Hill farmers and municipal crews mow, mulch and clear snow on slopes too steep for a ride-on machine. They need a battery-powered, single-axle slope tractor. One person walks with it and steers by a handlebar; it carries and drives an implement at its front.

The operator walks behind it, off to either side, or at the opposite end for reversing. Implements ride on their own skids or rollers, and how hard they bear must be adjustable on the move. Letting go of the grips stops everything. The bare machine is loaded by crane.

It must take the customers' existing implements. Their drive shaft has four dogs and lies 269 mm above ground. Their tongue needs an opening of 76 x 66 mm, centred 69 mm above the shaft. Three 46 mm centring pads sit 134 mm above the shaft, and 13 mm above it at 71 mm to each side.

The maker is a small farm-machinery firm that welds and assembles. Regional suppliers offer casting, moulding, forging, machining, sheet and tube work, printing and electronics.

| Target | Value |
|---|---|
| Volume | 25 a year |
| Slope, working across | 40° |
| Electrical power | 23 kW at 48 V |
| Implement drive | 1,000 rpm, 80 N m, 140 N m peak |
| Implement | 140 kg; 1,400 N down at the coupling |
| Load on handlebar | 400 N down |
| Travel speed | at least 7 km/h |
| Work per charge | 2 h at 5 kW mean |
| Recharge, 230 V | within 12 h |
| Change in implement bearing | 300 N, 1 m ahead of the axle |
| Grip height | 0.8 to 1.2 m |
| Handlebar positions | at least 45° to each side, and 180° |
| Implement at rest after release | within 7 s |
| Width; length | 2.4 m each (truck bed) |
| Mass, bare | 480 kg |
| Environment | rain, soil, snow, -15 to +35 °C |
| Unit cost; tooling | €28,000; €20,000 in all |

**Design reasoning**

## What a 40° meadow asks

I size for the limits: 480 kg plus a 140 kg implement, so 620 kg or 6.1 kN.

- **Grip.** Standing on 40° needs a friction coefficient of tan 40° = 0.84. Rubber on wet grass gives about half that.
- **Holding.** Facing down the slope, each drum must hold 6.1 kN x sin 40° x 0.297 m / 2 = 580 N m.
- **Tipping.** The outermost spikes stand 1.01 m from the middle. The machine tips sideways only if its centre of mass lies above 1.01 / tan 40° = 1.2 m, which is higher than the lamps.

## Choices that set the layout

| Question | Chosen | Rejected, and why |
|---|---|---|
| Ground contact | Two wide drums with steel-tipped spikes | Rubber tyres slide well before 40° |
| Drive and steering | One motor per drum, steering by speed difference | One motor and a differential: the lightly loaded uphill drum spins |
| Implement bearing | Slide the axle under the body, 200 mm | Slide the 85 kg battery: 300 N m needs 0.36 m, and 0.44 m of pack plus that exceeds the 0.70 m body |
| Implement drive | 3,000 rpm motor and a 3:1 spur stage | Direct drive needs three times the motor torque, so about three times the length. The present motor already ends 16 mm from the axle beam at full forward shift |
| Structure | Laser-cut, bent and welded sheet | Cast body: its patterns or dies would use up the tooling money for 25 machines |

The battery lies across the body above the axle, where its mass moves the balance least. The price is access: the modules leave sideways at 449 mm, below the drum's top at 590 mm. One drum must therefore come off first.

## Five axes against their loads

| Axis | Needed | Available |
|---|---|---|
| Each drum | 580 N m to hold; about 690 to climb with 0.15 rolling drag | 600 N m rated, 900 peak; brake 20 x 45 = 900; reducer 1,000 |
| Implement shaft | 80 and 140 N m | 29 x 3 = 87 and 48 x 3 = 144 N m before gear loss |
| Axle shift | 6.1 kN x sin 40° = 3.9 kN plus friction | 6 kN; load brake holds 18 kN |
| Handlebar height | 400 N at the grips' ends x 1.505 m = 602 N m; over two springs at 73 mm, 4.1 kN each | 10 kN lock each |
| Handlebar swivel | 400 N taken sideways x 1.62 m = 648 N m; at 52 mm radius, 12.5 kN | 12 mm alloy pin at 112 MPa shear |

Climbing straight up 40° with a full load therefore uses peak torque and is no continuous duty.

## From drum to frame

The drum's middle lies only 58 mm outboard of the outer hub bearing. If the downhill drum carries everything on 40°, the side force bends the hub shaft with 0.89 kN m at its 50 mm seat, or 73 MPa. The tapered bearings see up to 18 kN, against a static rating near 80 kN.

On the level, with one drum carrying all, the 100 x 100 x 6 beam sees 6.1 kN x 0.57 m / 62,300 mm³ = 56 MPa at its ears. The 168 x 4 motor tube sees 36 MPa at its root. If only a drum's end row of spikes bears, the hub shaft sees up to 187 MPa, a bearing 50 kN, the beam 85 MPa and the tube's root 58 MPa.

The carrier slides on two 40 mm rods, 550 mm between supports. With all 6.1 kN on one rod, and its two bushes 156 mm apart, the rod sees up to 98 MPa. Welding pulls the frame, so the rods' rear flanges and the bush housings can float 1.5 mm each way. They are screwed tight with the carrier run to the rear and to the front. Nothing is bored after welding there.

## A spike that hooks a rock

One spike may take a drum's whole peak: 900 N m / 0.297 m = 3.0 kN. That puts 82 N m on the tip's seat, 27 mm below its point. Across the spanner flats this asks 82 / 9.5 mm = 8.6 kN of clamping. An M12 stud drawn to 40 N m gives 40 / (0.18 x 12 mm) = 18.5 kN.

The cone under the tip carries that preload at 18.5 kN / 261 mm² = 71 MPa. Nylon would creep, so the cone is aluminium. With 144 spikes a machine, 3,600 cones a year justify a die. It is the only piece die that I spend tooling money on.

## Materials and processes at 25 machines

| Family | Material | Process, and what it asks |
|---|---|---|
| Frame plates | S235, 3 to 8 mm | Laser, bend, weld; simple parallel bends |
| Carrier | Mostly S355 tube and plate | Saw, laser, turn, weld |
| Covers, deck, lid | 5052-H32, 2 to 3 mm | Laser, bend; tails and tabs welded |
| Drum sections | 5052-H32; shell 6 mm, hub disc 12 mm | Laser, roll, weld |
| Spike cone; tip | A380; C45 | Die-cast with 2° draft; turned, point hardened |
| Hub and implement shafts | 42CrMo4 | Turned; the hub's spline is hobbed |
| Gears | 16MnCr5 | Hobbed |
| Gear plate and housing | 6061-T6 | Turned and milled |
| Mast foot and journal | S355 on phosphor-bronze bushes | Turned |
| Arm, console; handlebar | S235; S355 tube | Laser and bend; tube bending |
| Busbars; covers | Copper; PA12 | Laser; printed, so no mould |

Motors, brakes, reducers, inverters, battery modules, actuator, locking gas springs and hand controls are bought. At this volume their development would cost more than their price.

## Current, cables and stopping

Four 3 kWh modules feed two covered busbars. The controller limits the total to 480 A x 48 V = 23 kW, which equals both drum motors at 4 kW and the implement motor at its 15 kW peak.

The wheel leads cross under the battery in a free bow, which is their slack for the shift. The control harness runs through the hollow mast journal, so swivelling only twists it.

Releasing the grips opens a two-channel stop loop. The drums lose torque and their spring brakes close. A running mulcher would coast for long, so its inverter first brakes it into a resistor.

## Building and reaching things

1. Weld and coat the frame, then fit the electronics, modules and implement drive.
2. Lift the carrier in from below, push the rods through from the rear and pin the actuator.
3. Fit the wheel drives and hubs, close the belly, then fit covers and deck.
4. Fit the mast and arm, then the spiked drums.

The fuses need only the left cover off. The implement motor comes out downward, so it needs the gear housing, both gears, the skid plate and the actuator off.

## Check against the brief

Two cures that I ask for among the weak spots are still missing from the model that follows. Both hold up its release, because they protect the operator.

| Target | Verdict |
|---|---|
| 40° across | Tipping met; spike grip to be tested |
| 23 kW at 48 V | Met: 480 A x 48 V, from modules good for 600 A |
| Implement drive | Rated torque and speed met; the peak leaves only 3% for gear loss, to be tested |
| 140 kg; 1,400 N | Met with the load at the coupling's face: 1,400 N x 133 mm = 186 N m, or 2.7 kN over the upper mounting screws, where one M12 of class 8.8 holds 49 kN |
| 400 N on handlebar | Met for the bar (all on one grip, at most 400 N x 305 mm / 673 mm³ = 181 MPa of S355's 355), the spring locks and the pin; the console's thin walls round the bar are to be tested |
| 7 km/h | Met: 80 rpm x π x 0.594 m = 9.0 km/h, or 7.4 with the spikes sunk in |
| 2 h at 5 kW | Met: 12 / 5 = 2.4 h; cold running to be tested |
| 12 h recharge | Met: 12 / 1.3 = 9.2 h plus losses |
| 300 N bearing change | To be tested; about 250 kg x 9.81 x 0.2 m / 1 m = 490 N |
| Grip height | Met: 0.64 to 1.38 m |
| Handlebar positions | Met: locks at 30° and 60° each side, and at 180° |
| 7 s stop | To be tested; the resistor's 20 kJ stop 3.6 kg m² from 1,000 rpm, in 4.8 s at 80 N m. Ask for the implements' inertia: more needs a larger resistor and harder braking, since the inverter ends its torque after 5 s |
| Width, length | Met: 2.10 and about 2.1 m |
| 480 kg | To be tested: budget 380 kg; the pieces add up nearer 430 kg, so weigh the first machine |
| Existing implements | Given sizes met: opening 76 x 66 mm, 69 mm above the shaft; 46 mm pads at 134 and 13 mm; shaft at 269 mm with the spikes 4 mm in. The dogs' sizes are still to be had from the buyer |
| Weather | Most exposed units are sealed, but the isolator has no stated IP rating and must be bought with one; to be tested. Charging in frost and full power at +35 °C aren't shown: the modules' limits and the drives' heat have to be worked out |
| Cost | Not costed; sheet work, a single die and bought drives serve it, but quotes must come in before release |

Weak spots, all open except the limit on lifting:

- Driven straight uphill without an implement, it rears well before 40°. That swings the handlebar down at the operator, so the frame needs a tail skid with teeth to catch it, since a roller would unload the spikes and let it run back; its reach behind the axle has to be worked out for 40° from the measured centre of mass, with the axle fully forward, and its bite tested.
- Bare, it balances on its braked drums and has no stand, so it can tilt when let go. A skid under the front plate, locked down before the implement comes off and until the next is on, must prop it, with the axle run back far enough for it to lean forward with the handlebar in every position. The skid's height and the axle's place have to be worked out from the measured centre of mass; how steep it may then stand nose down is to be tested. Facing uphill it can still tip back when let go, so there too it needs the tail skid. Both skids have to fit in the 480 - 430 = 50 kg still free.
- It may be lifted only without the implement. On a spreader bar each eye takes 240 kg of its 700 kg rating.
- A hard rock strike may dent a drum near a weld, where heat has softened the sheet. Strike tests must show whether the 6 mm shell has to be thicker.

design.py (build123d, millimetres) builds the pieces and their assembly, and ends with product, the parts list, where each made piece names the folder of its shop programs. Its other words: bodies: what moves as one, the first standing still; joins: how the copies of a body hold; joints: a tree, each at 0 in the pose drawn; stops: copies that meet at the end of a range; loops: pins that close a linkage; couples: gears, screws, belts and cables; rolls: how it runs on the floor; springs: their two ends; cables: drawn only; order: each copy with the way it comes from, and how far; show: about six seconds of the product at work; along: threaded on before the wire is fixed; digs: goes into the ground; yearly: how many are made in a year; spec: the ratings, loads, sizes and flows of such a product; drives: what moves each axis; tools: tool points with their payload; unit: two parts of one bought reducer or screw; tolerances: datums, sizes and fits that matter, by piece. Part 1 of 5:

FILE: design.py
"""Electric single-axle slope tractor. x runs along the axle, y to the rear, z up."""

from functools import cache
from math import acos, asin, atan2, cos, degrees, hypot, pi, radians, sin, sqrt, tan

from build123d import *


SIDES = (1, -1)
CLEAR = {3: 3.4, 4: 4.5, 5: 5.5, 6: 6.6, 8: 9, 10: 11, 12: 13.5, 14: 15.5}  # clearance holes
PITCH = {3: 0.5, 4: 0.7, 5: 0.8, 6: 1, 8: 1.25, 10: 1.5, 12: 1.75, 14: 2, 16: 2}
CLINCH_HOLE = {4: 5.4, 6: 8.7}

# Drums and spikes
AXLE_Z = 293
DRUM_R, SHELL_T, SECTION_W, TRACK_HALF = 245, 6, 335, 1050
SEAM_X = TRACK_HALF - SECTION_W
SPIKE_ROWS, SPIKES_A_ROW = (-132, -50, 50, 132), 9
SPIKE_STEP = 360 / SPIKES_A_ROW
SPIKE_SPOTS = [(row, (k + i % 2 / 2) * SPIKE_STEP) for i, row in enumerate(SPIKE_ROWS) for k in range(SPIKES_A_ROW)]
CONE_D, CONE_H, TIP_D, TIP_H, TIP_FLATS = 66, 25, 26, 27, 19
CONE_BORE, CONE_LEAD_IN, CONE_BOSS_D, CONE_MOUTH_D, CONE_POCKET_H, CONE_RIBS, CONE_RIB_T, CONE_DRAFT = 12.3, 0.6, 23, 59.5, 19, 8, 2.5, 2
SPIKE_STUD_D, SPIKE_STUD_L, SPIKE_THREAD_L, SPIKE_HOLE_D, SPIKE_WASHER = 12, 52, 22, 12.5, (13, 24, 2.5)
SPIKE_WASHER_Z = sqrt((DRUM_R - SHELL_T) ** 2 - (SPIKE_WASHER[1] / 2) ** 2) - DRUM_R - SPIKE_WASHER[2]
RING_OD, RING_ID, RING_T, RING_PCD, RING_BOLTS, END_RING_DEPTH = 2 * (DRUM_R - SHELL_T) - 0.1, 410, 6, 440, 6, 55
DISC_T, WHEEL_WASHER_T = 12, 2.5
WHEEL_PCD, WHEEL_BOLTS, WHEEL_PILOT = 140, 5, 94  # wheel face 5 x 140 with a 94 pilot

# Frame
BODY_HALF, WALL_X, WALL_T = 204, 200, 4
INNER_X = WALL_X - WALL_T
FRONT_Y, FRONT_T, CREASE_Z, LEAN = -360, 8, 626, tan(radians(15.5))
REAR_Y, TAIL_Y, REAR_T, TAIL_Z = 262, 344, 4, 648
FLOOR_Z, TOP_Z, TOP_T, DECK_T, DECK_SEAM_Y = 147, 810, 8, 3, 55
RECESS_HALF, RECESS_Y, RECESS_Z, RECESS_T = 127, -234, 711, 3
TRAY_Z, TRAY_T, TRAY_HALF, TRAY_FRONT, BAY_REAR, BAY_TOP = 444, 3, 262, -235, 230, 724
NOTCH_HALF, NOTCH_Z = 175, 374  # room for the axle shift and a finger beyond it
HATCH_HALF, HATCH_Y = 155, (78, 316)
RIB_YS, LEDGE_YS, LEDGE_Z, LEDGE_T = (-132, 50), (88, 299), 726, 6
FRONT_RIB_Z, FRONT_RIB_W, FRONT_RIB_T = 232, 45, 6
EARTH_SPOT = (-250, 765)
SKID_T, SKID_TOP = 3, 236
SKID_SPOTS = [(-325, 218), (-255, 218), (-192, 218), (-230, 182), (192, 218), (236, 218)]
SILL_SPOTS = [(s * y, z) for s in SIDES for y, z in ((66, 216), (164, 216), (133, 183))]
SERVICE_T, SERVICE_SPOTS = 2, [(-329, 386), (-227, 386), (-190, 326), (-273, 326)]
POST_SPOTS = [(-320, 465), (244, 465)]
EYE_X, EYE_Y = 180, -30  # the lifting eyes stand inboard of the side plates, with their whole collars on the top plate
EYE_SPOTS = [(s * EYE_X, EYE_Y) for s in SIDES]
EYE_THREAD, EYE_SHANK_L, EYE_COLLAR_D, EYE_RING_D, EYE_BORE, EYE_H = 16, 27, 35, 63, 35, 62  # DIN 580 M16
EYE_ROOM = EYE_COLLAR_D + 2  # the collar passes deck and cover
EYE_BOSS_D, EYE_BOSS_L, EYE_SPIGOT_D, EYE_SPIGOT_L = 30, 20, 24, TOP_T - 0.5
DECK_SPOTS = [(s * 186, y) for s in SIDES for y in (-280, -130, 30)]
DECK_DOWEL_SPOTS, DECK_DOWEL_SEAT = [(s * 140, 10) for s in SIDES], 5.98  # they locate the deck
LID_SPOTS = [(s * 186, y) for s in SIDES for y in (82, 200, 318)]

# Covers
COVER_T, COVER_X, WAIST_X, COVER_LIP_X = 2, 315, 270, 172
COVER_TOP, SHOULDER_Z, BELT_Z, WAIST_Z, HEM_Z = TOP_Z + COVER_T, 772, 622, 560, 442
NOSE_ANGLE, NOSE_TAB = 22, (24, 23.4)
NOSE_SPOTS = [(COVER_X - 11.9, z) for z in (645, 692, 739)] + [(WAIST_X - 11.8, z) for z in (467, 538)]
DECK_Z = COVER_TOP + DECK_T
LID_RIB_YS, LID_RIB_H = (HATCH_Y[0] + 10, HATCH_Y[1] - 10), 18

# Axle shift
SHIFT = 100
ROD_D, ROD_X, ROD_Z, SEAT_L, ROD_LEAD = 40, 145, 200, 30, (0.5, 1.5)
ROD_FLANGE_D, ROD_FLANGE_T, ROD_FLANGE_PCD, FLOAT = 96, 12, 76, 1.5  # flanges can be set so far each way, which takes up the welds' pull
BEAM, BEAM_WALL, BEAM_HALF, INTAKE_D, INTAKE_X = 100, 6, 212, 50, 62
EAR_T, SEAT_BORE, BUFFER_L, BUSH_OUTSIDE, BUSH_L, WIPER = 10, ROD_D + 0.15, 20, 44, 50, (48, 5)
HOUSING_HALF, HOUSING_D, HOUSING_WAIST_D, HOUSING_BORE, HOUSING_FLANGE_T, FLANGE_WASHER_T = 108, 54, 58, 42, 12, 2
BUSH_SPOTS = [(x * 30, y * 26) for x in SIDES for y in SIDES]
EAR_Y = BEAM / 2 + EAR_T
STOP_Y = HOUSING_HALF + SHIFT
ACTUATOR_Z, ACTUATOR_FOOT_Y, ACTUATOR_EYE_Y, LUG_GAP, LUG_T = 195, -325, 125, 26, 6
LUG_THROAT, LUG_THROAT_R, LUG_HEEL, LUG_TOE = 28, 16, 44, (22, 10)  # the carrier lug's throat and heel over its pin; length and depth of its toe under the beam
LUG_NOTCH_R = 10  # tighter than the beam's corner, whose radius varies

# Wheel drive, measured from the middle of the axle
WHEEL_RATIO = 45
TUBE_D, TUBE_WALL, TUBE_X, FLANGE_X, FLANGE_T, FLANGE_D = 168, 4, 232, 491, 20, 215
VENT_D, VENT_ANGLES, VENT_X, TUBE_END_BORE = 25, range(18, 360, 36), FLANGE_X - 24, 86
MOTOR_FAN, MOTOR_FAN_T, MOTOR_FAN_THREAD = 92, 38, 10
MOTOR_FAN_SPOTS = [(x * 41.25, y * 41.25) for x in SIDES for y in SIDES]
HOOD_HALF, HOOD_T, HOOD_TOP, HOOD_L, HOOD_SLOPE = 42, 2, (272, 145), 100, 34
REDUCER_PILOT, REDUCER_PCD, REDUCER_X, REDUCER_L, REDUCER_FLANGE_T = 160, 190, FLANGE_X + 2, 93, 15
MOTOR_PILOT, MOTOR_PCD, MOTOR_L, BRAKE_L, BRAKE_PCD, ENCODER_L = 110, 130, 140, 42, 92, 18
MOTOR_X = REDUCER_X - MOTOR_L
BRAKE_X = MOTOR_X - BRAKE_L
RELEASE_PIVOT, RELEASE_SWING, RELEASE_R, RELEASE_HOLE = (61, 21), 12, 78, 22  # the brake's hand release
GUARD_X = FLANGE_X + FLANGE_T + REDUCER_FLANGE_T
HUB_X, HUB_PCD, HUB_FLANGE_T, HUB_FACE_X = REDUCER_X + REDUCER_L, 142, 14, SEAM_X - DISC_T
INNER_BEARING_X, OUTER_BEARING_X, SEAL_X, SHAFT_X = HUB_X + 11, HUB_X + 61, HUB_X + 85, HUB_X - 53
SPLINE_MODULE, SPLINE_TEETH, SPLINE_ANGLE, SPLINE_L = 1.5, 23, 20, 30  # JIS D 2001 38 x 23 x 1.5, flank fit: its 20 degrees suit the shop's hobs
SPLINE_TIP, SPLINE_ROOT, SPLINE_TOOTH, NECK_D, NECK_R = 37.7, 34.4, 3.38, 34.2, 3
GUARD_D, GUARD_TOP = 400, 150  # the battery modules pass over its flat top
GUARD_T, REDUCER_WASHER = 2, (13, 24, 2.5)  # the washers spread the screws' load over the aluminium guard
LEAD_R, LEAD_OPENING = 66, (56, 22)  # the leads' plugs pass this opening in the tube end
POWER_LEAD, SIGNAL_LEAD, ENCODER_LEAD = (LEAD_R, 0), (LEAD_R, 17), (LEAD_R, -17)
BOW_CLIP_Y, BOW_CORNER_X, BOW_LEG = 110, 176, (28, 22)  # the leads' clip on the frame; their corner on the beam, and their clip inward and ahead of it

# Power take-off and coupling, measured ahead of the axle
GEAR_MODULE, PINION_TEETH, WHEEL_TEETH, BACKLASH = 2, 21, 63, 0.1
PTO_Z, CASE_Z, CASE_D, PLATE_T, CASE_T = 269, 305, 230, 24, 61
PTO_MOTOR_Z = PTO_Z + GEAR_MODULE * (PINION_TEETH + WHEEL_TEETH) / 2
PTO_SPOT, PINION_SPOT = (0, PTO_Z - CASE_Z), (0, PTO_MOTOR_Z - CASE_Z)
PTO_BEARING, BEARING_FLOAT = (35, 72, 17), 0.3
WHEEL_POCKET, PINION_POCKET, SEAL_POCKET = (136, 28), (54, 38), (52, 8)  # diameter and depth
MOTOR_SEAL, SUMP_D, SUMP_R, SUMP_DEPTH = (35, 7), 22, 56, 52
OIL_PORTS, OIL_PORT_Z = {"breather": (90, 44), "level": (215, 42), "drain": (270, 15)}, 14  # M10 x 1: angle and depth
CASE_SPOTS = [(s * x, y) for s in SIDES for x, y in ((63, 75), (98, 0), (69, -69))]
MOUNT_SPOTS = [(s * x, y) for s in SIDES for x, y in ((91, 30), (88, -38))]
DOWEL_SPOTS = [(s * 82, 53) for s in SIDES]
PAD_SPOTS = [(0, 98), (71, -23), (-71, -23)]
PAD_H, PAD_FLOOR, SPIGOT_D, BACK_DOWEL_SPOTS = 17, 4, 20, [(s * 72, 20) for s in SIDES]
BACK_T, PILLAR_L, FACE_T = 8, 30, 10
PLATE_AHEAD = -FRONT_Y
CASE_AHEAD = PLATE_AHEAD + PLATE_T
BACK_AHEAD = CASE_AHEAD + CASE_T
FACE_AHEAD = BACK_AHEAD + BACK_T + PILLAR_L
WINDOW_W, WINDOW_H, WINDOW_Y, SOCKET_D = 76, 66, 33, 46
LEVER_PIVOT, LEVER_SWING, LEVER_T, LEVER_STOP_R = (54, 81), 26, 8, 34
LEVER_STOP, SPRING_ANCHOR, LEVER_SPACERS = (LEVER_PIVOT[0] + LEVER_STOP_R, LEVER_PIVOT[1]), (100, -13), [(114, 50), (246, 52)]
PAWL_X, PAWL_RAMP, PAWL_DRAW, LEVER_PLAY = 22, 10, 2, 0.25
CATCH_R, CATCH_D, CATCH_LIFT, LOCK_SENSOR = 50, 8, 8, (118, 42)
CATCH_SPOT = (LEVER_PIVOT[0] + CATCH_R, LEVER_PIVOT[1])
KEY_W, KEY_L, KEY_Z, DOG_SLOT, DOG_DEPTH, DOG_POINT, PTO_SHAFT_L = 10, 22, 29.5, 10, 14, 5, 123

# Mast and handlebar
MAST_Y, MAST_D, JOURNAL_D, MAST_BORE = -40, 80, 60, 35
FOOT_D, FOOT_T, FOOT_PCD, FOOT_BELOW, INDEX_DISC_D, INDEX_Z, INDEX_T = 160, 12, 140, 35, 126, 860, 8
INDEX_R, INDEX_D, INDEX_LIFT, INDEX_SLEEVE_D, INDEX_ANGLES = 52, 12, 11, 24, (-60, -30, 0, 30, 60, 90, 180)
OFFSET, SWIVEL = INDEX_ANGLES[0], INDEX_ANGLES[-1]
BUSH_FLANGE_T, SWIVEL_STOP = 3, (12, 60)
HEAD_Z, HEAD_T, HEAD_HALF, CHEEK_T, CAP_Z, CAP_T = 912, 8, 57, 5, 1006, 2
CHEEK_HEEL, CHEEK_HEEL_R = (128, 870), 20  # this corner swings over the lifting eyes
CAP_SPOTS = [(s * 25, 47) for s in SIDES]
CABLE_STOP_H, CABLE_STOP_T, WIRE_HOLE = 29, 3, 4.5  # over the head's floor
PIVOT, GAS_FOOT, GAS_U, GAS_X, PIN_D = (76, 954), (112, 887), 236, 37, 20
ARM_W, ARM_H, ARM_T, ARM_RISE, ARM_DOWN, ARM_UP, ARM_FLOOR_U = 112, 100, 2.5, 7.5, -12, 18, 275
LAMP_X, LAMP_Y, LAMP_Z, BRACKET_T, BRACKET_X = 136, 42, 1051, 3, 76
BRACKET_SPOTS = [(LAMP_Y - 8, 984), (LAMP_Y + 8, 984)]
CONSOLE_T, CONSOLE_PLAN = 1.5, [(ARM_W / 2, 965), (100, 1000), (185, 1135), (200, 1415)]
CONSOLE_TOP, CONSOLE_FLOOR = (1121, 1005), (1022, 975)  # heights at the crease and at the rear
BAR_D, BAR_WALL, BAR_Y, BAR_Z, BAR_HALF, BAR_BEND, BAR_DROOP, BAR_R, BAR_END = 22, 2.5, 1330, 1004, 232, 63, 20, 45, 300
GUSSET_X, GUSSET_T = 180, 4
DISPLAY_CUT, DISPLAY_SPOTS, DISPLAY_S, STOP_SPOT = (160, 96), [(x, y) for x in (-88, 88) for y in (-40, 40)], 105, (142, 85)
LAMP_LEAD, FLOOR_LEAD, BAR_LEAD_X = (18, 968), (140, 127), 95  # cable holes in the cheeks, the console's floor and the handlebar
TRIGGER_S, POD_S, GRIP_S, DEADMAN_S = 88, 106, 160, 282  # along the grip tube
TRIGGER_PIVOT, TRIGGER_SWING, DEADMAN_PIVOT, DEADMAN_SWING = (-25, 8), 25, (27, 11), 26
NIPPLE_X, ABUTMENT_L = -50.5, 10  # the trigger pulls its wire 11 mm

# Battery and electrics
MODULE_L, MODULE_W, MODULE_H, MAT_T, MAT_WASHER_T = 516, 109, 270, 2.5, 1.6
MODULE_YS = [-162 + 111 * k for k in range(4)]
MODULE_Z, MODULE_SCREW_X, TERMINAL_Z, TERMINAL_L, BUSBAR_T = TRAY_Z + TRAY_T + MAT_WASHER_T, 234, 680, 8, 5
MODULE_SPOTS = [(s * MODULE_SCREW_X, y) for s in SIDES for y in MODULE_YS]
BUSBAR_X, BUSBAR_W, LUG_PALM_T, LUG_L, LUG_BARREL, MAIN_LEAD, DISC_SPRING_T = MODULE_L / 2 + TERMINAL_L, 36, 5, 58, 24, 22, 2
PACK_Y, PACK_W, PACK_TOP = sum(MODULE_YS) / 4, MODULE_YS[-1] - MODULE_YS[0] + MODULE_W, MODULE_Z + MODULE_H
CLAMP_T, CLAMP_LEG, CLAMP_SCREW_X, CLAMP_SPOTS = 3, 42, 226, [(PACK_Y + y, PACK_TOP + 29) for y in (-110, 0, 110)]
PANEL_T, PANEL_Z, PANEL_SPOTS = 3, TRAY_Z + TRAY_T, [(s * 179, 479) for s in SIDES]
PTO_INVERTER, CONTACTOR_BOX = (-100, -287), (95, -287)
POWER_UNIT_SPOTS = [(x, y) for x in (-72, 72) for y in (-40, 40)]
GLAND_L, POWER_UNIT, WHEEL_INVERTER = 10, (170, 102, 64), (150, 160, 44)
TOP_GLANDS = {  # x, y and diameter
    "PTO inverter": {"plus": (68, -28, 20), "minus": (68, -4, 20), "bus": (68, 22, 14)},
    "Contactor box": {"pto plus": (-18, -28, 20), "pto minus": (-18, -4, 20), "minus": (-65, 28, 28), "plus": (60, 28, 28), "outlet plus": (30, 2, 18),
                      "outlet minus": (6, -4, 18), "charger": (50, -25, 14), "converter": (15, -33, 14), "pto bus": (-10, 32, 14), "trunk": (22, 32, 14)},
    "Wheel inverter": {"supply": (0, 62, 22), "signal": (0, 15, 14), **{f"{name} {s}": (s * 45, y, d) for s in SIDES for name, y, d in (("motor", 25, 22), ("bus", 62, 14))}},
}
DOWN_GLANDS = {
    "PTO inverter": {**{f"phase {k}": (-52, 24 * k - 24, 18) for k in range(3)}, "signal": (-15, 30, 14)},
    "Contactor box": {"left": (58, 0, 22), "right": (30, 0, 22), "actuator": (17, -25, 14), "lock": (42, -27, 14), "bus": (5, 25, 14)},
}
INVERTER_X, INVERTER_Z = 105, 350
INVERTER_SPOTS = [(x, y) for x in (-67, 67) for y in (-66, 66)]
WHEEL_COOLER_H, WHEEL_FAN, WHEEL_FAN_T, PTO_FAN, PTO_FAN_T = 40, 40, 20, 80, 25
PTO_COOLER_X, PTO_COOLER_L, COOLER_BASE = -4, 112, 6
PTO_COOLER_SPOTS = [(PTO_COOLER_X + x, y) for x in (-45, 45) for y in (-45.5, 45.5)]
SHELF_T, SHELF_Z, SHELF_SPOTS = 3, LEDGE_Z + LEDGE_T, [(s * 142, y) for s in SIDES for y in LEDGE_YS]
SHELF_UNITS = {"Charger": ((-78, 200), (112, 170, 58)), "Converter": ((25, 255), (70, 60, 34)), "Receiver": ((105, 255), (56, 60, 28))}
BOX, BOX_AT, BOX_WALL = (170, 128, 46), (66, 159), 3
BOX_LID_SPOTS = [(x * (BOX[0] / 2 - 5.5), y * (BOX[1] / 2 - 5.5)) for x in SIDES for y in SIDES]
BOX_SPOTS, BOX_Z = [(x * 50, y * 30) for x in SIDES for y in SIDES], SHELF_Z + SHELF_T
BOARD, BOARD_AT, BOARD_T, BOARD_Z = (140, 100), (61, 163), 1.6, BOX_Z + 13
BOARD_SPOTS = [(x * (BOARD[0] / 2 - 5), y * (BOARD[1] / 2 - 5)) for x in SIDES for y in SIDES]
FRONT_PLUGS = {"charger": -48, "fans": -29, "harness": -15, "stop": 0, "lamps": 14, "swivel": 28, "key": 48}  # along the board's edges
SIDE_PLUGS, PLUG_Z = {"trunk": -29, "battery": -9, "supply": 8, "radio": 27}, BOARD_Z + BOARD_T + 4
PLUG_PEGS, PEG_INSET, SUPPLY_PEG_INSET = {"charger": 10.7, "key": 7.7, "trunk": 7.7, "battery": 4.7, "radio": 4.7}, 4.7, 6.7  # span of two pegs; the others have one
ENTRY_D = {"charger": 6, "fans": 7, "harness": 10, "stop": 7, "lamps": 12, "swivel": 5, "key": 7, "trunk": 10, "battery": 6, "supply": 7, "radio": 6}
ANTENNA, SENSOR_L = (125, 250), 60
OUTLET, CHARGE_SOCKET, KEY_SWITCH, ISOLATOR = (87, 762), (-30, 762), (28, 742), (90, 685)
VENT_Z, FAN, FAN_T, FAN_XS, FILTER_T = 768, 60, 25, (-135, -73), 8
SOCKET_SPOTS = FAN_SPOTS = [(x, y) for x in (-25, 25) for y in (-25, 25)]


# ---------------------------------------------------------------- helpers

def polar(r, angle):
    return r * cos(radians(angle)), r * sin(radians(angle))


def ring_of(pcd, count, start=0):
    return [polar(pcd / 2, start + 360 * k / count) for k in range(count)]


def moved(spots, by):
    return [(x + by[0], y + by[1]) for x, y in spots]


def place(origin, z_dir, x_dir=None):
    return Plane(origin=origin, x_dir=x_dir, z_dir=z_dir).location


def outline(points, corner=0, plane=Plane.XY):
    """A polygon as a sketch, with rounded corners."""
    if sum(a[0] * b[1] - a[1] * b[0] for a, b in zip(points, [*points[1:], points[0]])) < 0:
        points = points[::-1]
    with BuildSketch(plane) as sketch:
        Polygon(*points, align=None)
        if corner:
            fillet(sketch.vertices(), corner)
    return sketch.sketch


def half_section(*points):
    """Radius and height, to revolve about z."""
    return outline(list(points), plane=Plane.XZ)


def tube_section(bore, outside, length, edge=0.5, z=0):
    """A ring with its four edges chamfered."""
    a, b, top = bore / 2, outside / 2, z + length
    return half_section((a + edge, z), (b - edge, z), (b, z + edge), (b, top - edge), (b - edge, top), (a + edge, top), (a, top - edge), (a, z + edge))


def circles(spots, d, plane=Plane.XY):
    with BuildSketch(plane) as sketch:
        with Locations(*spots):
            Circle(d / 2)
    return sketch.sketch


def panel(w, h, corner, plane=Plane.XY, at=(0, 0)):
    with BuildSketch(plane) as sketch:
        with Locations(at):
            RectangleRounded(w, h, corner)
    return sketch.sketch


def arc_slot(centre, r, start, swing, pin, plane=Plane.XY):
    """A curved slot whose ends meet a pin after that swing."""
    play = 0.2
    short = degrees(play / r)
    with BuildSketch(plane) as sketch:
        SlotArc(Edge.make_circle(r, Plane((*centre, 0)), start + short, start + swing - short), pin + 2 * play)
    return sketch.sketch


def gear_outline(module, teeth, backlash, plane=Plane.XY, angle=20, ends=None):
    """Involute teeth, the first on +x; ends are the tip's and the root's diameter of stub teeth."""
    pitch = module * teeth / 2
    base, (tip, root) = pitch * cos(radians(angle)), [d / 2 for d in ends] if ends else (pitch + module, pitch - 1.25 * module)
    involute = lambda r: tan(acos(min(base / r, 1))) - acos(min(base / r, 1))
    half = lambda r: degrees(pi / 2 / teeth - backlash / 2 / pitch + involute(pitch) - involute(r))
    low = max(base, root + (0.1 if ends else 0.3) * module)
    flank = [(r, half(r)) for r in (low + (tip - low) * k / 4 for k in range(5))]
    foot = half(low) + degrees((0.1 if ends else 0.2) * module / root)
    at = lambda r, a: Vector(*polar(r, a))
    tooth = [Edge.make_line(at(root, -foot), at(low, -half(low))), Edge.make_spline([at(r, -h) for r, h in flank]),
             Edge.make_three_point_arc(at(tip, -half(tip)), at(tip, 0), at(tip, half(tip))), Edge.make_spline([at(r, h) for r, h in flank[::-1]]),
             Edge.make_line(at(low, half(low)), at(root, foot)), Edge.make_three_point_arc(at(root, foot), at(root, 180 / teeth), at(root, 360 / teeth - foot))]
    return plane * Face(Wire([edge.rotate(Axis.Z, 360 * k / teeth) for k in range(teeth) for edge in tooth]))


def bent(rows, t, r, plane):
    """Sheet with parallel bends. A row is a corner (a, b) of one face on the plane, and the sheet's two edges there along
    the plane's normal. The metal lies left of the path; r is the inside radius; a row in line only shapes the edges."""
    points, normal = [plane.from_local_coords(row[:2]) for row in rows], plane.z_dir
    ways = [(b - a).normalized() for a, b in zip(points, points[1:])]
    turns = [0, *(degrees(atan2(u.cross(v).dot(normal), u.dot(v))) for u, v in zip(ways, ways[1:])), 0]
    radius = [r + t if turn > 0 else r for turn in turns]
    setback = [big * tan(radians(abs(turn) / 2)) for big, turn in zip(radius, turns)]
    corners = [0, *(k for k, turn in enumerate(turns) if abs(turn) > 0.01), len(rows) - 1]
    with BuildPart() as sheet:
        for first, last in zip(corners, corners[1:]):
            way = ways[first]
            left = normal.cross(way)
            run = [(points[k] - points[first]).dot(way) for k in range(first, last + 1)]
            run[0], run[-1] = setback[first], run[-1] - setback[last]
            edges = [[(s, -row[side]) for s, row in zip(run, rows[first:])] for side in (2, 3)]
            extrude(outline(edges[0] + edges[1][::-1], plane=Plane(points[first], way, left)), t, dir=left)
            if last < len(rows) - 1:
                start, (w0, w1), sense = points[first] + way * run[-1], rows[last][2:], 1 if turns[last] > 0 else -1
                edge = outline([(0, w0), (t, w0), (t, w1), (0, w1)], plane=Plane(start, left, way))
                revolve(edge, Axis(start + left * radius[last] * sense, normal * sense), abs(turns[last]))
    return sheet.part


def across(y):
    """The plane of x and z at that y; its normal points forward."""
    return Plane.XZ.offset(-y)


def front_y(z):
    """The outer face of the front plate."""
    return FRONT_Y + LEAN * max(z - CREASE_Z, 0)


def rear_y(z):
    """The outer face of the rear plate and of the covers' tails."""
    return REAR_Y + (TAIL_Y - REAR_Y) * min(max((z - WAIST_Z) / (TAIL_Z - WAIST_Z), 0), 1)


def on_arm(u, v=0, lift=0):
    """y and z of a point that lies u along the arm and v above its middle."""
    (a, b), (c, d) = polar(u, ARM_RISE + lift), polar(v, ARM_RISE + lift + 90)
    return PIVOT[0] + a + c, PIVOT[1] + b + d


def gas_length(lift):
    y, z = on_arm(GAS_U, 0, lift)
    return hypot(y - GAS_FOOT[0], z - GAS_FOOT[1])


MOTOR_SPOTS = ring_of(MOTOR_PCD, 4, 45)
PTO_MOTOR_SPOTS = moved(MOTOR_SPOTS, PINION_SPOT)
REDUCER_SPOTS, HUB_SPOTS, BRAKE_SPOTS = ring_of(REDUCER_PCD, 8, 22.5), ring_of(HUB_PCD, 8), ring_of(BRAKE_PCD, 3, 60)
BRAKE_SEATS = ring_of(BRAKE_PCD, 6, 30)  # so that both brakes' handles point to the rear
ENCODER_SPOTS, WHEEL_SPOTS, RING_SPOTS = ring_of(42, 2, 90), ring_of(WHEEL_PCD, WHEEL_BOLTS), ring_of(RING_PCD, RING_BOLTS)
ROD_FLANGE_SPOTS, FOOT_SPOTS = ring_of(ROD_FLANGE_PCD, 4, 45), ring_of(FOOT_PCD, 6)
SUMP_SPOTS = moved([polar(SUMP_R, a) for a in range(210, 331, 30)], PTO_SPOT)
CATCH_HOLES = moved([polar(CATCH_R, a) for a in (0, -LEVER_SWING)], LEVER_PIVOT)
INDEX_SPOTS = [polar(INDEX_R, 90 + a) for a in INDEX_ANGLES]
STOP_ANGLE = 2 * degrees(asin((INDEX_SLEEVE_D + SWIVEL_STOP[0]) / 4 / INDEX_R))
SWIVEL_STOPS = [polar(INDEX_R, 90 + OFFSET - STOP_ANGLE), polar(INDEX_R, 90 + SWIVEL + STOP_ANGLE)]
RECESS_WALL = across(RECESS_Y)
CONSOLE_SLOPE = Plane((0, CONSOLE_PLAN[2][1], CONSOLE_TOP[0]), (1, 0, 0), (0, CONSOLE_TOP[0] - CONSOLE_TOP[1], CONSOLE_PLAN[3][1] - CONSOLE_PLAN[2][1]))
FLOOR_SLOPE = Plane((0, CONSOLE_PLAN[2][1], CONSOLE_FLOOR[0]), (1, 0, 0), (0, CONSOLE_FLOOR[0] - CONSOLE_FLOOR[1], CONSOLE_PLAN[3][1] - CONSOLE_T - 0.25 - CONSOLE_PLAN[2][1]))
GRIP_WAY = Vector(cos(radians(BAR_BEND)), *polar(sin(radians(BAR_BEND)), -BAR_DROOP))
BOARD_IN_BOX = (BOARD_AT[0] - BOX_AT[0], BOARD_AT[1] - BOX_AT[1])
BOARD_BOSSES = moved(BOARD_SPOTS, BOARD_IN_BOX)
SIDE_NUT_SPOTS = [*SKID_SPOTS, *SERVICE_SPOTS, *CLAMP_SPOTS, EARTH_SPOT]
CUT = Mode.SUBTRACT


def unit_spots(name):
    """The four tapped holes under a unit on the shelf."""
    w, d, _ = SHELF_UNITS[name][1]
    return [(x * (w / 2 - 9), y * (d / 2 - 9)) for x in SIDES for y in SIDES]


# ---------------------------------------------------------------- frame

INNER_CREASE_Z = CREASE_Z - 1.1


def make_side_plate():
    inside, back, top = FRONT_T * hypot(1, LEAN), REAR_Y - REAR_T, TOP_Z - TOP_T
    low, slant = FLOOR_Z + 2 * SKID_T + 1, REAR_T * tan(radians(21.5))
    with BuildPart() as part:
        extrude(outline([(FRONT_Y + FRONT_T, low), (-NOTCH_HALF, low), (-NOTCH_HALF, NOTCH_Z), (NOTCH_HALF, NOTCH_Z), (NOTCH_HALF, low), (back, low),
                         (back, WAIST_Z + slant), (TAIL_Y - REAR_T, TAIL_Z + slant), (TAIL_Y - REAR_T, top), (front_y(top) + inside, top),
                         (FRONT_Y + FRONT_T, INNER_CREASE_Z)], 8, Plane.YZ), WALL_T)
        # the battery window, a cable way, a hand hole, and holes for clinch nuts
        extrude(outline([(-305, TRAY_Z), (BAY_REAR, TRAY_Z), (BAY_REAR, BAY_TOP), (-285, BAY_TOP), (-305, 640)], 3, Plane.YZ), WALL_T, mode=CUT)
        extrude(panel(76, 70, 15, Plane.YZ, (290, 686)), WALL_T, mode=CUT)
        extrude(outline([(-312, 374), (-230, 374), (-208, 338), (-278, 338)], 6, Plane.YZ), WALL_T, mode=CUT)
        extrude(circles(SIDE_NUT_SPOTS, CLINCH_HOLE[6], Plane.YZ), WALL_T, mode=CUT)
    return part.part


def make_front_plate():
    face = across(FRONT_Y)
    with BuildPart() as part:
        add(bent([(front_y(z), z, -BODY_HALF, BODY_HALF) for z in (TOP_Z + 1, CREASE_Z, FLOOR_Z)], FRONT_T, 8, Plane.YZ))
        extrude(panel(2 * RECESS_HALF, 400, 3, face, (0, CREASE_Z + 194)), -80, mode=CUT)
        extrude(circles([(0, PTO_MOTOR_Z)], MOTOR_PILOT + 1, face), -FRONT_T, mode=CUT)
        extrude(circles(moved(PTO_MOTOR_SPOTS, (0, CASE_Z)), CLEAR[8], face), -FRONT_T, mode=CUT)
        extrude(circles(moved(MOUNT_SPOTS, (0, CASE_Z)), CLEAR[12], face), -FRONT_T, mode=CUT)
        extrude(circles([(s * ROD_X, ROD_Z) for s in SIDES], CLEAR[10], face), -FRONT_T, mode=CUT)
        extrude(circles(PANEL_SPOTS, CLEAR[6], face), -FRONT_T, mode=CUT)
        extrude(circles(moved([LOCK_SENSOR], (0, CASE_Z)), 10, face), -FRONT_T, mode=CUT)  # the lock sensor's lead
    return part.part


def make_rear_plate():
    low, high = across(REAR_Y), across(TAIL_Y)
    with BuildPart() as part:
        add(bent([(rear_y(z), z, -BODY_HALF, BODY_HALF) for z in (FLOOR_Z, WAIST_Z, TAIL_Z, TOP_Z)], REAR_T, 4, Plane.YZ))
        # rods, inverters, isolator and vents
        extrude(circles([(s * ROD_X, ROD_Z) for s in SIDES], ROD_D + 2 * FLOAT, low), REAR_T, mode=CUT)
        extrude(circles([p for s in SIDES for p in moved(ROD_FLANGE_SPOTS, (s * ROD_X, ROD_Z))], 10 + 2 * FLOAT, low), REAR_T, mode=CUT)
        extrude(circles([p for s in SIDES for p in moved(INVERTER_SPOTS, (s * INVERTER_X, INVERTER_Z))], CLEAR[6], low), REAR_T, mode=CUT)
        extrude(circles([ISOLATOR], 30, high), REAR_T, mode=CUT)
        extrude(circles([(ISOLATOR[0] + s * 27, ISOLATOR[1]) for s in SIDES], CLEAR[5], high), REAR_T, mode=CUT)
        extrude(circles([p for x in FAN_XS for p in moved(FAN_SPOTS, (x, VENT_Z))], CLEAR[4], high), REAR_T, mode=CUT)
        extrude(circles([(x, VENT_Z) for x in FAN_XS], FAN - 3, high), REAR_T, mode=CUT)
    return part.part


def make_top_plate():
    front = front_y(TOP_Z) + FRONT_T * hypot(1, LEAN)
    rear, half = TAIL_Y - REAR_T, WALL_X - 1
    with BuildPart() as part:
        extrude(outline([(-half, front), (half, front), (half, rear), (-half, rear)], 2), TOP_T)
        extrude(panel(2 * HATCH_HALF, HATCH_Y[1] - HATCH_Y[0], 6, at=(0, sum(HATCH_Y) / 2)), TOP_T, mode=CUT)
        extrude(circles([(0, MAST_Y)], MAST_D + 0.4), TOP_T, mode=CUT)
        extrude(circles(moved(FOOT_SPOTS, (0, MAST_Y)), 8), TOP_T, mode=CUT)
        extrude(circles(moved(INDEX_SPOTS[-1:], (0, MAST_Y)), 10), TOP_T, mode=CUT)
        extrude(circles(EYE_SPOTS, EYE_SPIGOT_D + 0.2), TOP_T, mode=CUT)  # the eyes' seats round these are masked
        extrude(circles(DECK_SPOTS + LID_SPOTS, 6), TOP_T, mode=CUT)
        extrude(circles(DECK_DOWEL_SPOTS, DECK_DOWEL_SEAT), TOP_T, mode=CUT)
    return part.part


def make_bridge_rib():
    with BuildPart() as part:  # stiffens the top plate at the mast
        extrude(outline([(-INNER_X, 0), (INNER_X, 0), (INNER_X, -42), (-INNER_X, -42)], 3), WALL_T)
    return part.part


def make_front_rib():
    with BuildPart() as part:  # takes the thrust of the actuator and the implement to the side plates
        extrude(panel(2 * INNER_X, FRONT_RIB_W, 3, at=(0, FRONT_RIB_W / 2)), FRONT_RIB_T)
    return part.part


def make_shelf_ledge():
    with BuildPart() as part:
        extrude(panel(2 * INNER_X, 26, 1), LEDGE_T)
        extrude(circles([(x, 0) for x, _ in SHELF_SPOTS[::2]], 6), LEDGE_T, mode=CUT)
    return part.part


def make_battery_tray():
    rear = BAY_REAR - 4
    with BuildPart() as part:
        extrude(panel(2 * TRAY_HALF, rear - TRAY_FRONT, 6, at=(0, (rear + TRAY_FRONT) / 2)), TRAY_T)
        with BuildSketch():
            with Locations(*[(0, y) for y in MODULE_YS]):
                SlotOverall(320, 60)
        extrude(amount=TRAY_T, mode=CUT)
        extrude(circles(MODULE_SPOTS, CLEAR[8]), TRAY_T, mode=CUT)
    return part.part


def make_battery_mat():
    with BuildPart() as part:  # squeezed from 2.5 to the 1.6 of the washers that carry the modules
        extrude(panel(MODULE_L, PACK_W, 6, at=(0, PACK_Y)), MAT_T)
        extrude(circles(MODULE_SPOTS, 17), MAT_T, mode=CUT)
    return part.part


def make_battery_clamp():
    with BuildPart() as part:  # ties the modules' tops to the side plate
        add(bent([(x, z, -PACK_W / 2, PACK_W / 2) for x, z in ((0, CLAMP_LEG), (0, 0), (CLAMP_LEG, 0))], CLAMP_T, 3, Plane.XZ))
        extrude(circles([(CLAMP_SCREW_X - WALL_X, y - PACK_Y) for y in MODULE_YS], CLEAR[8]), CLAMP_T, mode=CUT)
        extrude(circles(moved(CLAMP_SPOTS, (-PACK_Y, -PACK_TOP)), 7.5, Plane.YZ), CLAMP_T, mode=CUT)
    return part.part


def make_recess_pan():
    rows = [(FRONT_Y + FRONT_T + 2, CREASE_Z - 5.5), (RECESS_Y, RECESS_Z), (RECESS_Y, TOP_Z - TOP_T)]
    with BuildPart() as part:
        add(bent([(y, z, -RECESS_HALF, RECESS_HALF) for y, z in rows[::-1]], RECESS_T, 3, Plane.YZ))
        extrude(circles([OUTLET, CHARGE_SOCKET], 46, RECESS_WALL), -RECESS_T, mode=CUT)
        extrude(circles(moved(SOCKET_SPOTS, OUTLET) + moved(SOCKET_SPOTS, CHARGE_SOCKET), CLINCH_HOLE[4], RECESS_WALL), -RECESS_T, mode=CUT)
        with BuildSketch(RECESS_WALL), Locations(KEY_SWITCH):  # two flats keep the switch from turning
            Circle(8)
            Rectangle(14, 20, mode=Mode.INTERSECT)
        extrude(amount=-RECESS_T, mode=CUT)
    return part.part


def make_recess_cheek():
    inside, top = FRONT_T * hypot(1, LEAN), TOP_Z - TOP_T
    with BuildPart() as part:
        extrude(outline([(FRONT_Y + FRONT_T, CREASE_Z - 16), (RECESS_Y + 8, RECESS_Z - 4), (RECESS_Y + 8, top), (front_y(top) + inside, top),
                         (FRONT_Y + FRONT_T, INNER_CREASE_Z)], 0, Plane.YZ), RECESS_T)
    return part.part


def make_eye_boss():
    bore, r, spigot, low, top = EYE_THREAD / 2, EYE_BOSS_D / 2, EYE_SPIGOT_D / 2, -EYE_BOSS_L, EYE_SPIGOT_L
    with BuildPart() as part:  # the eye draws its shoulder against the top plate; its weld stops short of the side plate
        revolve(half_section((bore, low), (r - 0.5, low), (r, low + 0.5), (r, 0), (spigot, 0), (spigot, top - 0.5), (spigot - 0.5, top),
                             (bore + 0.5, top), (bore, top - 0.5)), Axis.Z)
    return part.part


POST_L = WAIST_X - COVER_T - WALL_X


def make_cover_post():
    with BuildPart() as part:
        revolve(half_section((0, 0), (7.5, 0), (8, 0.5), (8, POST_L - 0.5), (7.5, POST_L), (3, POST_L), (3, POST_L - 16), (2.5, POST_L - 16),
                             (2.5, POST_L - 20), (0, POST_L - 21.5)), Axis.Z)
    return part.part


def make_skid_plate():
    x, ends = WALL_X + SKID_T, (-REAR_Y + REAR_T + 1, -FRONT_Y - FRONT_T - 1)
    with BuildPart() as part:
        add(bent([(a, z, *ends) for a, z in ((-x, SKID_TOP), (-x, FLOOR_Z), (x, FLOOR_Z), (x, SKID_TOP))], SKID_T, 3, Plane.XZ))
        extrude(circles(SKID_SPOTS + SILL_SPOTS, 7.5, Plane.YZ), x, both=True, mode=CUT)
        extrude(circles([(s * 110, y) for s in SIDES for y in (-300, 210)], 10), SKID_TOP, mode=CUT)  # drains
        with BuildSketch(), Locations((0, -260)), GridLocations(22, 0, 9, 1):  # lets out the PTO motor's air
            SlotOverall(120, 8, rotation=90)
        extrude(amount=SKID_TOP, mode=CUT)
    return part.part


def make_sill():
    with BuildPart() as part:  # backs the skid's flank across the axle's notch
        extrude(panel(2 * NOTCH_HALF - 2, 62, 3, Plane.YZ, (0, SKID_TOP - 33)), SKID_T)
        extrude(circles(SILL_SPOTS, CLINCH_HOLE[6], Plane.YZ), SKID_T, mode=CUT)
    return part.part

def make_service_cover():
    with BuildPart() as part:  # over the PTO motor's terminals and the glands under the power panel
        with BuildSketch(Plane.YZ):
            Polygon(*SERVICE_SPOTS[::-1], align=None)
            offset(amount=10)
        extrude(amount=SERVICE_T)
        extrude(circles(SERVICE_SPOTS, CLEAR[6], Plane.YZ), SERVICE_T, mode=CUT)
    return part.part


# ---------------------------------------------------------------- covers

COVER_SECTION = [(WAIST_X, HEM_Z), (WAIST_X, WAIST_Z), (COVER_X, BELT_Z), (COVER_X, TAIL_Z), (COVER_X, SHOULDER_Z), (BODY_HALF, COVER_TOP)]
COVER_EDGE_X = BODY_HALF + 0.5


def nose_y(x, z):
    """The outer face of a cover's nose."""
    return FRONT_Y + (x - BODY_HALF) * tan(radians(NOSE_ANGLE)) + LEAN * max(z - BELT_Z, 0)


def on_nose(x, z, side=1):
    """The nose's outer face at that spot; x runs up its edge."""
    lean = LEAN if z > BELT_Z else 0
    return Plane((side * x, nose_y(x, z), z), (0, lean, 1), (side * tan(radians(NOSE_ANGLE)), -1, lean))


def cover_shell(side):
    behind_nose = lambda x, z: nose_y(x, z) + COVER_T * sqrt(1 + tan(radians(NOSE_ANGLE)) ** 2 + (LEAN**2 if z >= BELT_Z else 0))
    before_tail = lambda z: rear_y(z) - COVER_T * (1 if z > TAIL_Z or z < WAIST_Z else 1.9)
    section = sorted(COVER_SECTION + [(COVER_X, BELT_Z + 8), (COVER_X, SHOULDER_Z - 12)], key=lambda corner: corner[1])
    rows = [(x, z, -before_tail(z), -behind_nose(x, z)) for x, z in section]
    rows.append((COVER_LIP_X, COVER_TOP, rows[-1][2], rows[-1][3] - 6))
    with BuildPart() as part:
        add(bent(rows, COVER_T, 2, Plane.XZ))
        extrude(circles(POST_SPOTS, 7.5, Plane.YZ.offset(WAIST_X)), -COVER_T, mode=CUT)
        extrude(circles([p for p in DECK_SPOTS + LID_SPOTS if p[0] > 0], 7.5, Plane.XY.offset(COVER_TOP)), -COVER_T, mode=CUT)
        extrude(panel(2 * EYE_ROOM, EYE_ROOM, 16, Plane.XY.offset(COVER_TOP), (EYE_X - EYE_ROOM / 2, EYE_Y)), -COVER_T, mode=CUT)
        if side < 0:
            mirror(about=Plane.YZ, mode=Mode.REPLACE)
    return part.part


def cover_nose(side):
    crease = Plane((BODY_HALF, FRONT_Y, 0), (*polar(1, 90 + NOSE_ANGLE), 0), (*polar(1, NOSE_ANGLE), 0))
    local = lambda x, z: crease.to_local_coords(Vector(x, nose_y(x, z), z))
    edge = [(COVER_EDGE_X + 4, COVER_TOP - 1.5), *((x, z) for x, z in COVER_SECTION[-2::-1] if z != TAIL_Z)]
    with BuildPart() as part:
        add(bent([(local(x, z).X, z, local(COVER_EDGE_X + 0.8, z).Z, local(x, z).Z) for x, z in edge], COVER_T, 2, crease))
        for spot in NOSE_SPOTS:
            extrude(circles([(0, 0)], CLEAR[4], on_nose(*spot)), -COVER_T, mode=CUT)
        if side < 0:
            mirror(about=Plane.YZ, mode=Mode.REPLACE)
    return part.part


def cover_tail(side):
    edge = [*COVER_SECTION[:-1], (COVER_EDGE_X + 4, COVER_TOP - 1.5)]
    with BuildPart() as part:
        add(bent([(rear_y(z), z, COVER_EDGE_X, x) for x, z in edge], COVER_T, 2, Plane.YZ))
        if side < 0:
            mirror(about=Plane.YZ, mode=Mode.REPLACE)
    return part.part


def make_left_cover():
    return cover_shell(1)


def make_right_cover():
    return cover_shell(-1)


def make_left_cover_nose():
    return cover_nose(1)


def make_right_cover_nose():
    return cover_nose(-1)


def make_left_cover_tail():
    return cover_tail(1)


def make_right_cover_tail():
    return cover_tail(-1)


def make_nose_tab():
    with BuildPart() as part:
        extrude(panel(*NOSE_TAB, 1), COVER_T)
        extrude(circles([(0, 0)], CLINCH_HOLE[4]), COVER_T, mode=CUT)
    return part.part


def make_deck():
    front, rear = front_y(TOP_Z), DECK_SEAM_Y - 1
    with BuildPart() as part:
        extrude(panel(2 * BODY_HALF, rear - front, 3, at=(0, (front + rear) / 2)), DECK_T)
        extrude(circles([(0, MAST_Y)], FOOT_D + 2), DECK_T, mode=CUT)
        extrude(circles(EYE_SPOTS, EYE_ROOM), DECK_T, mode=CUT)
        extrude(circles(DECK_SPOTS + DECK_DOWEL_SPOTS, CLEAR[6]), DECK_T, mode=CUT)
    return part.part


def make_lid():
    front = DECK_SEAM_Y + 1
    with BuildPart() as part:
        extrude(panel(2 * BODY_HALF, TAIL_Y - front, 3, at=(0, (front + TAIL_Y) / 2)), DECK_T)
        extrude(circles(LID_SPOTS, CLEAR[6]), DECK_T, mode=CUT)
        extrude(circles([ANTENNA], 12.5), DECK_T, mode=CUT)
    return part.part


def make_lid_rib():
    half = HATCH_HALF - 4
    with BuildPart() as part:  # keeps the lid flat on its gasket
        extrude(outline([(-half, 0), (half, 0), (half, -8), (half - 30, -LID_RIB_H), (30 - half, -LID_RIB_H), (-half, -8)]), DECK_T)
    return part.part


def make_lid_gasket():
    w, d = 2 * HATCH_HALF, HATCH_Y[1] - HATCH_Y[0]
    with BuildPart() as part:  # squeezed from 3 to 2
        extrude(panel(w + 28, d + 28, 18), 3)
        extrude(panel(w + 2, d + 2, 6), 3, mode=CUT)
    return part.part


# ---------------------------------------------------------------- axle shift and carrier

ROD_L = REAR_Y - FRONT_Y - FRONT_T
SLEEVE_L = -STOP_Y - BUFFER_L - (FRONT_Y + FRONT_T + SEAT_L)
CLEVIS_GRIP = LUG_GAP + 2 * LUG_T


def make_guide_rod():
    r, (drop, run) = ROD_D / 2, ROD_LEAD
    with BuildPart() as part:  # a ground lead-in at each end saves the wipers' lips
        revolve(half_section((5, 0), (r - drop, 0), (r, run), (r, ROD_L - run), (r - drop, ROD_L), (0, ROD_L), (0, 29.5), (4.25, 27), (4.25, 22), (5, 22)), Axis.Z)
    return part.part


def make_rod_seat():
    with BuildPart() as part:  # finished before it is welded; the rod can swing a little in it
        revolve(tube_section(SEAT_BORE, 60, SEAT_L, 1), Axis.Z)
    return part.part


def make_rod_flange():
    bore, rim, t = SEAT_BORE / 2, ROD_FLANGE_D / 2, ROD_FLANGE_T
    with BuildPart() as part:  # screwed tight with the carrier at the rear, so that the rods lie parallel
        revolve(half_section((bore + 1, 0), (rim - 0.5, 0), (rim, 0.5), (rim, t - 0.5), (rim - 0.5, t), (30, t), (30, SEAT_L - 1), (29, SEAT_L),
                             (bore + 1, SEAT_L), (bore, SEAT_L - 1), (bore, 1)), Axis.Z)
        extrude(circles(ROD_FLANGE_SPOTS, 10), t, mode=CUT)
    return part.part


def make_stop_sleeve():
    with BuildPart() as part:
        revolve(tube_section(ROD_D + 0.6, 54, SLEEVE_L), Axis.Z)
    return part.part


def make_frame_lug():
    wall = FRONT_Y + FRONT_T - ACTUATOR_FOOT_Y
    with BuildPart() as part:
        extrude(outline([(wall, -36), (18, -18), (18, 18), (wall, 36)], 2), LUG_T)
        extrude(circles([(0, 0)], 12.3), LUG_T, mode=CUT)
    return part.part


def make_carrier_lug():
    back, rise = BEAM / 2 - ACTUATOR_EYE_Y, AXLE_Z - ACTUATOR_Z
    top, toe, throat = rise + 36, (back - LUG_TOE[0], rise - BEAM / 2 - LUG_TOE[1]), (-18, LUG_THROAT)
    with BuildPart() as part:  # it reaches round the beam's corner, so that the pull enters the bottom wall; the actuator's tube passes under its throat
        with BuildSketch() as sketch:
            Polygon((-18, -18), (18, -18), (18, LUG_HEEL), (back + 12, top), (toe[0], top), toe, throat, align=None)
            fillet(sketch.vertices().sort_by_distance(throat)[1:], 3)
            fillet(sketch.vertices().sort_by_distance(throat)[0], LUG_THROAT_R)
            with Locations((back - BEAM / 2, rise)):
                RectangleRounded(BEAM, BEAM, LUG_NOTCH_R, mode=CUT)
        extrude(amount=LUG_T)
        extrude(circles([(0, 0)], 12.3), LUG_T, mode=CUT)
    return part.part


def make_clevis_pin():
    groove, end = CLEVIS_GRIP + 0.4, CLEVIS_GRIP + 5
    with BuildPart() as part:
        revolve(half_section((0, -3), (8.5, -3), (9, -2.5), (9, 0), (5.98, 0), (5.98, groove), (4.5, groove), (4.5, groove + 1.3), (5.98, groove + 1.3),
                             (5.98, end - 1), (5, end), (0, end)), Axis.Z)
    return part.part


def make_axle_beam():
    with BuildPart() as part:
        extrude(panel(BEAM, BEAM, 2 * BEAM_WALL, Plane.YZ), BEAM_HALF, both=True)
        extrude(panel(BEAM - 2 * BEAM_WALL, BEAM - 2 * BEAM_WALL, BEAM_WALL, Plane.YZ), BEAM_HALF, both=True, mode=CUT)
        # the wheel motors' fans draw their air through the beam
        extrude(circles([(s * INTAKE_X, 0) for s in SIDES], INTAKE_D, Plane.XZ), BEAM, both=True, mode=CUT)
        extrude(circles([(0, 0)], INTAKE_D), BEAM, both=True, mode=CUT)
    return part.part


def make_carrier_ear():
    top = AXLE_Z - ROD_Z + 35
    with BuildPart() as part:  # the bush housing floats in its hole
        extrude(outline([(-44, -42), (44, -42), (44, 40), (36, top), (-36, top), (-44, 40)], 6), EAR_T)
        extrude(circles([(0, 0)], HOUSING_WAIST_D + 2 * FLOAT), EAR_T, mode=CUT)
        extrude(circles(BUSH_SPOTS, 10), EAR_T, mode=CUT)
    return part.part


def make_bush_housing():
    r, waist, end, shoulder, wiper, bush = HOUSING_D / 2, HOUSING_WAIST_D / 2, HOUSING_HALF, EAR_Y - 0.2, WIPER[0] / 2, BUSH_OUTSIDE / 2
    lip, floor = end - WIPER[1], end - WIPER[1] - BUSH_L
    half = [(waist, shoulder), (r, shoulder), (r, end - 0.5), (r - 0.5, end), (wiper + 0.5, end), (wiper, end - 0.5), (wiper, lip), (bush, lip), (bush, floor), (HOUSING_BORE / 2, floor)]
    with BuildPart() as part:  # one tube keeps a rod's two bushes in line, with grease between them and a wiper at each end
        revolve(half_section(*half, *[(a, -z) for a, z in half[::-1]]), Axis.Z)
    return part.part


def make_housing_flange(stock=0):
    with BuildPart() as part:  # screwed tight with the carrier at the front, where the seats set the rods' distance
        extrude(panel(84, 76, 10), HOUSING_FLANGE_T)
        extrude(circles([(0, 0)], HOUSING_D + 0.1 - 2 * stock), HOUSING_FLANGE_T, mode=CUT)
        extrude(circles(BUSH_SPOTS, 10 + 2 * FLOAT), HOUSING_FLANGE_T, mode=CUT)
    return part.part


TUBE_END_T = TUBE_X - BEAM_HALF


def lead_opening(grow=0, z=0):
    with BuildSketch(Plane.XY.offset(z)) as sketch, Locations(POWER_LEAD):
        SlotOverall(LEAD_OPENING[0] + 2 * grow, LEAD_OPENING[1] + 2 * grow, rotation=90)
    return sketch.sketch


def make_tube_end():
    face = Plane.XY.offset(TUBE_END_T)
    with BuildPart() as part:  # thick enough to spread the drum's moment along the beam's walls
        revolve(tube_section(TUBE_END_BORE, TUBE_D + 8, TUBE_END_T), Axis.Z)
        extrude(lead_opening(), TUBE_END_T, mode=CUT)
        extrude(circles(MOTOR_FAN_SPOTS, 4, face), -MOTOR_FAN_THREAD, mode=CUT)
        extrude(circles(MOTOR_FAN_SPOTS, 3.3, face), -MOTOR_FAN_THREAD - 3, mode=CUT)
    return part.part


TUBE_HOLES = [(angle, VENT_X - TUBE_X, VENT_D) for angle in VENT_ANGLES] + [(0, BRAKE_X + RELEASE_PIVOT[1] - TUBE_X, RELEASE_HOLE)]


def make_motor_tube():
    with BuildPart() as part:  # air outlets at its outer end, and a hole for the brake's handle
        with BuildSketch():
            Circle(TUBE_D / 2)
            Circle(TUBE_D / 2 - TUBE_WALL, mode=CUT)
        extrude(amount=FLANGE_X - TUBE_X)
        for angle, z, d in TUBE_HOLES:
            with Locations(Rot(0, 0, angle) * Pos(TUBE_D / 2, 0, z) * Rot(0, 90, 0)):
                Cylinder(d / 2, 4 * TUBE_WALL, mode=CUT)
    return part.part


def make_tube_hood():
    slope = Plane((HOOD_TOP[0], 0, HOOD_TOP[1]), (0, 1, 0), (cos(radians(HOOD_SLOPE)), 0, -sin(radians(HOOD_SLOPE))))
    foot = sqrt((TUBE_D / 2) ** 2 - (HOOD_HALF - HOOD_T) ** 2)
    with BuildPart() as part:  # sheds soil between cover and drum
        add(bent([(y, z, 0, HOOD_L) for y, z in ((HOOD_HALF, -90), (HOOD_HALF, 0), (-HOOD_HALF, 0), (-HOOD_HALF, -90))], HOOD_T, 2, slope))
        extrude(outline([(0, 0), (FLANGE_X, 0), (FLANGE_X, foot), (TUBE_X + 12, foot), (TUBE_X + 12, 200), (0, 200)], 0, Plane.XZ), HOOD_HALF, both=True, mode=CUT)
    return part.part


def make_drive_flange():
    with BuildPart() as part:
        revolve(tube_section(REDUCER_PILOT + 0.2, FLANGE_D, FLANGE_T, 1), Axis.Z)
        extrude(circles(REDUCER_SPOTS, 12), FLANGE_T, mode=CUT)
    return part.part


# ---------------------------------------------------------------- wheel hub

def make_hub_housing():
    inner, outer, seal = INNER_BEARING_X + 20 - HUB_X, OUTER_BEARING_X - HUB_X, SEAL_X - HUB_X
    pilot, end, tight = MOTOR_PILOT / 2 - 0.02, seal + 12, 0.03
    with BuildPart() as part:
        revolve(half_section((38, -8), (pilot - 0.8, -8), (pilot, -7.2), (pilot, -5.3), (53.5, -5.3), (53.5, -2.65), (pilot, -2.65), (pilot, 0), (82, 0), (82.5, 0.5),
                             (82.5, HUB_FLANGE_T - 0.5), (82, HUB_FLANGE_T), (59, HUB_FLANGE_T), (56, HUB_FLANGE_T + 3), (56, end - 1), (55, end),
                             (43.3, end), (42.5, end - 0.8), (42.5, seal), (40.5, seal), (40 - tight, seal - 0.5), (40 - tight, outer), (35.5, outer), (35.5, inner),
                             (37.5 - tight, inner), (37.5 - tight, -7.5)), Axis.Z)
        extrude(circles(HUB_SPOTS, CLEAR[10]), HUB_FLANGE_T, mode=CUT)
    return part.part


HUB_THREAD = (45, 62)  # M40 x 1.5, from the shaft's inner end


def hub_shaft_section():
    tip, neck, shoulder, face = SPLINE_TIP / 2, NECK_D / 2, OUTER_BEARING_X + 20 - SHAFT_X, HUB_FACE_X - SHAFT_X
    (start, stop), pilot = HUB_THREAD, WHEEL_PILOT / 2
    with BuildSketch(Plane.XZ) as sketch:
        Polygon((0, 0), (tip - 1, 0), (tip, 1), (tip, start), (20, start + 20 - tip), (20, stop), (18.8, stop),
                (18.8, stop + 4), (22, stop + 4), (22.5, stop + 4.5), (22.5, shoulder - 24), (25.02, shoulder - 21.5), (25.02, shoulder), (29, shoulder),
                (30, shoulder + 2), (30, face - 19), (33, face - 16), (84, face - 16), (85, face - 15), (85, face - 1), (84, face), (pilot, face),
                (pilot, face + DISC_T - 1), (pilot - 1, face + DISC_T), (0, face + DISC_T), align=None)
        with Locations((neck + 10, (SPLINE_L + start) / 2)):  # the hob runs out in a rounded neck
            RectangleRounded(20, start - SPLINE_L, NECK_R, mode=CUT)
    return sketch.sketch


def spline_outline(tooth, tip, root, z=0):
    return gear_outline(SPLINE_MODULE, SPLINE_TEETH, pi * SPLINE_MODULE / 2 - tooth, Plane((0, 0, z), (-1, 0, 0), (0, 0, 1)), SPLINE_ANGLE, (tip, root))


def make_hub_shaft():
    with BuildPart() as part:
        revolve(hub_shaft_section(), Axis.Z)
        with BuildSketch():
            Circle(20)
            add(spline_outline(SPLINE_TOOTH, SPLINE_TIP + 0.2, SPLINE_ROOT), mode=CUT)
        extrude(amount=SPLINE_L + NECK_R, mode=CUT)
        extrude(circles(WHEEL_SPOTS, 14, Plane.XY.offset(HUB_FACE_X - SHAFT_X)), -16, mode=CUT)
    return part.part


def make_grass_guard():
    with BuildPart() as part:
        extrude(circles([(0, 0)], GUARD_D), GUARD_T)
        extrude(panel(GUARD_D, GUARD_D, 1, at=(GUARD_TOP + GUARD_D / 2, 0)), GUARD_T, mode=CUT)
        extrude(circles([(0, 0)], 168), GUARD_T, mode=CUT)
        extrude(circles(REDUCER_SPOTS, CLEAR[12]), GUARD_T, mode=CUT)
    return part.part


# ---------------------------------------------------------------- drums

def make_drum_shell():
    with BuildPart() as part:
        with BuildSketch():
            Circle(DRUM_R)
            Circle(DRUM_R - SHELL_T, mode=CUT)
        extrude(amount=SECTION_W / 2, both=True)
        with Locations(*[Rot(0, 0, angle) * Pos(DRUM_R, 0, row) * Rot(0, 90, 0) for row, angle in SPIKE_SPOTS]):
            Cylinder(SPIKE_HOLE_D / 2, 4 * SHELL_T, mode=CUT)
    return part.part


def make_drum_ring():
    with BuildPart() as part:
        with BuildSketch():
            Circle(RING_OD / 2)
            Circle(RING_ID / 2, mode=CUT)
            add(circles(RING_SPOTS, CLEAR[10]), mode=CUT)
        extrude(amount=RING_T)
    return part.part
